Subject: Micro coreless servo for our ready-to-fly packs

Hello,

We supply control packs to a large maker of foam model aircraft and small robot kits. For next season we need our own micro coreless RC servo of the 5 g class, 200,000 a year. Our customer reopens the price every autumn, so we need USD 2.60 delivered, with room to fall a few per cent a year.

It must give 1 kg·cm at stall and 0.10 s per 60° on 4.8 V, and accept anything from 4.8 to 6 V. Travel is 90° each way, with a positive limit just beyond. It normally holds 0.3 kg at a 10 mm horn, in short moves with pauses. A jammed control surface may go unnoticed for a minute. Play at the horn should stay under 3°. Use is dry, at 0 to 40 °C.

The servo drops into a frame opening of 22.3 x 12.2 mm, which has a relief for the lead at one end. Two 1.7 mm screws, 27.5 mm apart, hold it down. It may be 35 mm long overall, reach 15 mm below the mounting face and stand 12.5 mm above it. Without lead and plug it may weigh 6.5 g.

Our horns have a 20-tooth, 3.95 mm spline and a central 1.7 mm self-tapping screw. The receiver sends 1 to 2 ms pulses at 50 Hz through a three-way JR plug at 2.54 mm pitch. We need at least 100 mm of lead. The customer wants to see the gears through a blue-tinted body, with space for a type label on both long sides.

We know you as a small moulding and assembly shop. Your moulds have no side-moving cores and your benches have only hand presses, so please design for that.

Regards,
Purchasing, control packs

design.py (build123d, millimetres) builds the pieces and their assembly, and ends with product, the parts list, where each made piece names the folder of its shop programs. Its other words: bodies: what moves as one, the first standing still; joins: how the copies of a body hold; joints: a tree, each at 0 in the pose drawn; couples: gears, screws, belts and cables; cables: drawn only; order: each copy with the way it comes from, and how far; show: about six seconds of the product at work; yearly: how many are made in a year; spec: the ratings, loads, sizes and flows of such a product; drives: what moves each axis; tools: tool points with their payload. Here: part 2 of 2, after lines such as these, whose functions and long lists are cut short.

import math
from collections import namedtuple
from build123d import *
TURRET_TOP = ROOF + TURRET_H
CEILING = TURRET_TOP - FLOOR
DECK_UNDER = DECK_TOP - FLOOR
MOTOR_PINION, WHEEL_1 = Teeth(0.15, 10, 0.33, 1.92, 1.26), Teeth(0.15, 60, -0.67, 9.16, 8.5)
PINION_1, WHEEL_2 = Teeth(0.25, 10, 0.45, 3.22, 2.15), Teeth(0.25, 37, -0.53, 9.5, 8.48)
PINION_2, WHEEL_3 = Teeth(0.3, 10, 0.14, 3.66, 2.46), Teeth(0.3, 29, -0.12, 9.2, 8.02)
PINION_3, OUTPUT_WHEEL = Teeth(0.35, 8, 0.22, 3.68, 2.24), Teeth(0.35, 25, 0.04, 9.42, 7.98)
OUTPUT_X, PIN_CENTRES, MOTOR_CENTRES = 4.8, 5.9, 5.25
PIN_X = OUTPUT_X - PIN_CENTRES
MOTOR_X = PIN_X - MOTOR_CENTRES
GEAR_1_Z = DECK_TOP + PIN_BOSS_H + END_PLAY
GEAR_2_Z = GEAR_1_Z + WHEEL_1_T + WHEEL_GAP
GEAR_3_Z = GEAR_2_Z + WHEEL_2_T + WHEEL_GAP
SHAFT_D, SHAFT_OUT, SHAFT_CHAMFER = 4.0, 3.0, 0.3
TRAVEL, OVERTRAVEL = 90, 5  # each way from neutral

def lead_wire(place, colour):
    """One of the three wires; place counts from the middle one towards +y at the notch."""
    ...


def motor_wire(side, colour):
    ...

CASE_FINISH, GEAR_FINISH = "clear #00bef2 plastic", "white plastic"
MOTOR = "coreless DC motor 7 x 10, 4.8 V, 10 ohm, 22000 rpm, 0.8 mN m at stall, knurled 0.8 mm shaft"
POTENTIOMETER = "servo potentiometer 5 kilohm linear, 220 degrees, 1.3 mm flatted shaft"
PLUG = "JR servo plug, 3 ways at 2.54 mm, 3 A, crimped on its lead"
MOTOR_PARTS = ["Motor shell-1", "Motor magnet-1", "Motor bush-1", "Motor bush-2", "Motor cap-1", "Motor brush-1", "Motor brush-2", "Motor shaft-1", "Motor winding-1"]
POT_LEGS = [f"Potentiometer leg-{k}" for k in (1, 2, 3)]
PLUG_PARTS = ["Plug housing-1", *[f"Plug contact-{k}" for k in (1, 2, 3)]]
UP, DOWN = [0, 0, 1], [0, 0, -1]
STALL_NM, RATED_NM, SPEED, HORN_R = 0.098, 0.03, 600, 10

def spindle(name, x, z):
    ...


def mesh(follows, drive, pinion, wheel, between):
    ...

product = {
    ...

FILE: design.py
    "pieces": {
        "Top cover": {"folder": "top_cover", "material": "ABS", "finish": CASE_FINISH},
        "Middle case": {"folder": "middle_case", "material": "ABS", "finish": CASE_FINISH},
        "Bottom cover": {"folder": "bottom_cover", "material": "ABS", "finish": CASE_FINISH},
        "Label": {"folder": "label", "material": "PET", "finish": "#f2cb3c plastic"},
        "Motor pinion": {"folder": "motor_pinion", "material": "acetal (POM)", "finish": GEAR_FINISH},
        "First gear": {"folder": "first_gear", "material": "acetal (POM)", "finish": GEAR_FINISH},
        "Second gear": {"folder": "second_gear", "material": "acetal (POM)", "finish": GEAR_FINISH},
        "Third gear": {"folder": "third_gear", "material": "acetal (POM)", "finish": GEAR_FINISH},
        "Output gear": {"folder": "output_gear", "material": "acetal (POM)", "finish": GEAR_FINISH},
        "Control board": {"folder": "control_board", "material": "FR4", "finish": "green plastic"},
        "Gear pin": {"bought": "hardened dowel pin 1 x 14", "material": "stainless steel 420", "finish": "stainless steel"},
        "Case screw": {"bought": "TAPPING 1x16", "finish": "nickel steel"},
        "Motor shell": {"bought": MOTOR, "material": "steel", "finish": "nickel steel", "grams": 0.6},
        "Motor magnet": {"bought": MOTOR, "material": "neodymium magnet", "finish": "blackened steel", "grams": 0.75},
        "Motor bush": {"bought": MOTOR, "material": "sintered bronze", "finish": "bronze", "grams": 0.01},
        "Motor cap": {"bought": MOTOR, "material": "PA6", "finish": "light grey plastic", "grams": 0.05},
        "Motor brush": {"bought": MOTOR, "material": "phosphor bronze", "finish": "brass", "grams": 0.005},
        "Motor shaft": {"bought": MOTOR, "material": "stainless steel 420", "finish": "stainless steel", "grams": 0.08},
        "Motor winding": {"bought": MOTOR, "material": "copper", "finish": "copper", "grams": 0.2},
        "Potentiometer body": {"bought": POTENTIOMETER, "material": "PBT-GF30", "finish": "black plastic", "grams": 0.25},
        "Potentiometer track": {"bought": POTENTIOMETER, "material": "carbon on phenolic laminate", "finish": "dark grey plastic", "grams": 0.002},
        "Potentiometer shaft": {"bought": POTENTIOMETER, "material": "brass", "finish": "brass", "grams": 0.25},
        "Potentiometer leg": {"bought": POTENTIOMETER, "material": "brass", "finish": "tin", "grams": 0.007},
        "Plug housing": {"bought": PLUG, "material": "PA6", "finish": "black plastic", "grams": 0.2},
        "Plug contact": {"bought": PLUG, "material": "brass", "finish": "brass", "grams": 0.06},
    },
    "bodies": {
        "case": ["Middle case-1"],
        "output": ["Output gear-1", "Potentiometer shaft-1"],
        "third gear": ["Third gear-1"],
        "second gear": ["Second gear-1"],
        "first gear": ["First gear-1"],
        "rotor": ["Motor shaft-1", "Motor winding-1", "Motor pinion-1"],
    },
    "joins": [
        ["Motor shell-1", "Middle case-1", "press"],
        ["Potentiometer body-1", "Middle case-1", "press"],
        ["Gear pin-1", "Middle case-1", "press"],
        ["Motor pinion-1", "Motor shaft-1", "press"],
        ["Output gear-1", "Potentiometer shaft-1", "press"],
        *[[name, "Control board-1", "solder"] for name in POT_LEGS],
        *[[label, part, "glue"] for label in ("Label-1", "Label-2") for part in ("Middle case-1", "Bottom cover-1")],
    ],
    "joints": [
        {**spindle("output", OUTPUT_X, CEILING), "range": [-TRAVEL, TRAVEL]},
        spindle("third gear", PIN_X, GEAR_3_Z),
        spindle("second gear", OUTPUT_X, GEAR_2_Z),  # it idles on the potentiometer's shaft; its angle is counted from the case
        spindle("first gear", PIN_X, GEAR_1_Z),
        spindle("rotor", MOTOR_X, DECK_UNDER),
    ],
    "couples": [
        mesh("third gear", "output", PINION_3, OUTPUT_WHEEL, ["Third gear-1", "Output gear-1"]),
        mesh("second gear", "third gear", PINION_2, WHEEL_3, ["Second gear-1", "Third gear-1"]),
        mesh("first gear", "second gear", PINION_1, WHEEL_2, ["First gear-1", "Second gear-1"]),
        mesh("rotor", "first gear", MOTOR_PINION, WHEEL_1, ["Motor pinion-1", "First gear-1"]),
    ],
    # The motor drives through 201 : 1, and is limited to 0.46 A at stall
    "drives": [{"joint": "output", "by": ["Motor shell-1", "Motor shaft-1"], "rated": RATED_NM, "peak": STALL_NM, "speed": SPEED, "brake": False}],
    "tools": [{"on": "Output gear-1", "at": [OUTPUT_X + HORN_R, 0, TURRET_TOP + SHAFT_OUT], "payload_kg": 0.3}],
    # VIN: 4.8 to 6 V from the receiver (a charged five-cell pack's 7.2 V is borne), 0.46 A mean at stall; red wire to J1.2, brown wire (ground) to J1.1
    # VDD: 3.3 V from regulator U2, 3 mA; feeds controller U1 and the potentiometer
    # Command: 1 to 2 ms pulses at 50 Hz; orange wire to J1.3, through R1 to U1, which pulls the line up and is programmed on the panel before the board is fitted
    # Motor: H-bridge Q1 to Q4, by the red and blue wires from J2 to the brush tags; U1 gives it its dead time, reads VIN, limits the duty, and cuts a motor stalled for 3 s back to 2 V
    # Position: the potentiometer's legs are soldered into the board; its wiper goes to U1's 10-bit converter, 0.21 degrees a count
    # No brake and no stop circuit: without pulses or supply the bridge is off and the motor is free
    "cables": [
        lead_wire(1, "#7a3b35 plastic"), lead_wire(0, "#e0233f plastic"), lead_wire(-1, "#ff8a45 plastic"),
        motor_wire(-1, "red plastic"), motor_wire(1, "blue plastic"),
    ],
    "order": [
        {"put": ["Middle case-1"]},
        {"put": ["Gear pin-1"], "from": UP, "travel": 12},
        # The pinion is pressed home while the motor is still loose, with an anvil behind the end of its shaft
        {"group": "motor", "steps": [{"put": MOTOR_PARTS}, {"put": ["Motor pinion-1"], "from": UP, "travel": 5}]},
        {"put": ["@motor"], "from": DOWN, "travel": 15},
        {"put": ["Potentiometer body-1", "Potentiometer track-1", "Potentiometer shaft-1", *POT_LEGS], "from": DOWN, "travel": 20},
        {"put": ["Control board-1"], "from": DOWN, "travel": 8},
        {"put": PLUG_PARTS, "from": UP, "travel": 10},
        # The bottom cover's posts back the potentiometer when the output gear is pressed on
        {"put": ["Bottom cover-1"], "from": DOWN, "travel": 8},
        {"put": ["First gear-1"], "from": UP, "travel": 12},
        {"put": ["Second gear-1"], "from": UP, "travel": 10},
        {"put": ["Third gear-1"], "from": UP, "travel": 10},
        {"put": ["Output gear-1"], "from": UP, "travel": 8},
        {"put": ["Top cover-1"], "from": UP, "travel": 14},
        {"put": ["Case screw-1", "Case screw-2"], "from": DOWN, "travel": 18},
        {"put": ["Label-1"], "from": [0, -1, 0], "travel": 5},
        {"put": ["Label-2"], "from": [0, 1, 0], "travel": 5},
    ],
    "show": [
        {"move": {"output": TRAVEL}, "seconds": 1.2},
        {"move": {"output": -TRAVEL}, "seconds": 2},
        {"move": {"output": TRAVEL / 2}, "seconds": 1.4},
        {"move": {"output": -TRAVEL / 3}, "seconds": 0.8},
        {"move": {"output": 0}, "seconds": 0.6},
    ],
    "spec": {"grams": 6.2, "volts": 4.8, "watts": 2.7, "loads": [{"joint": "output", "newton_metres": STALL_NM}]},
}
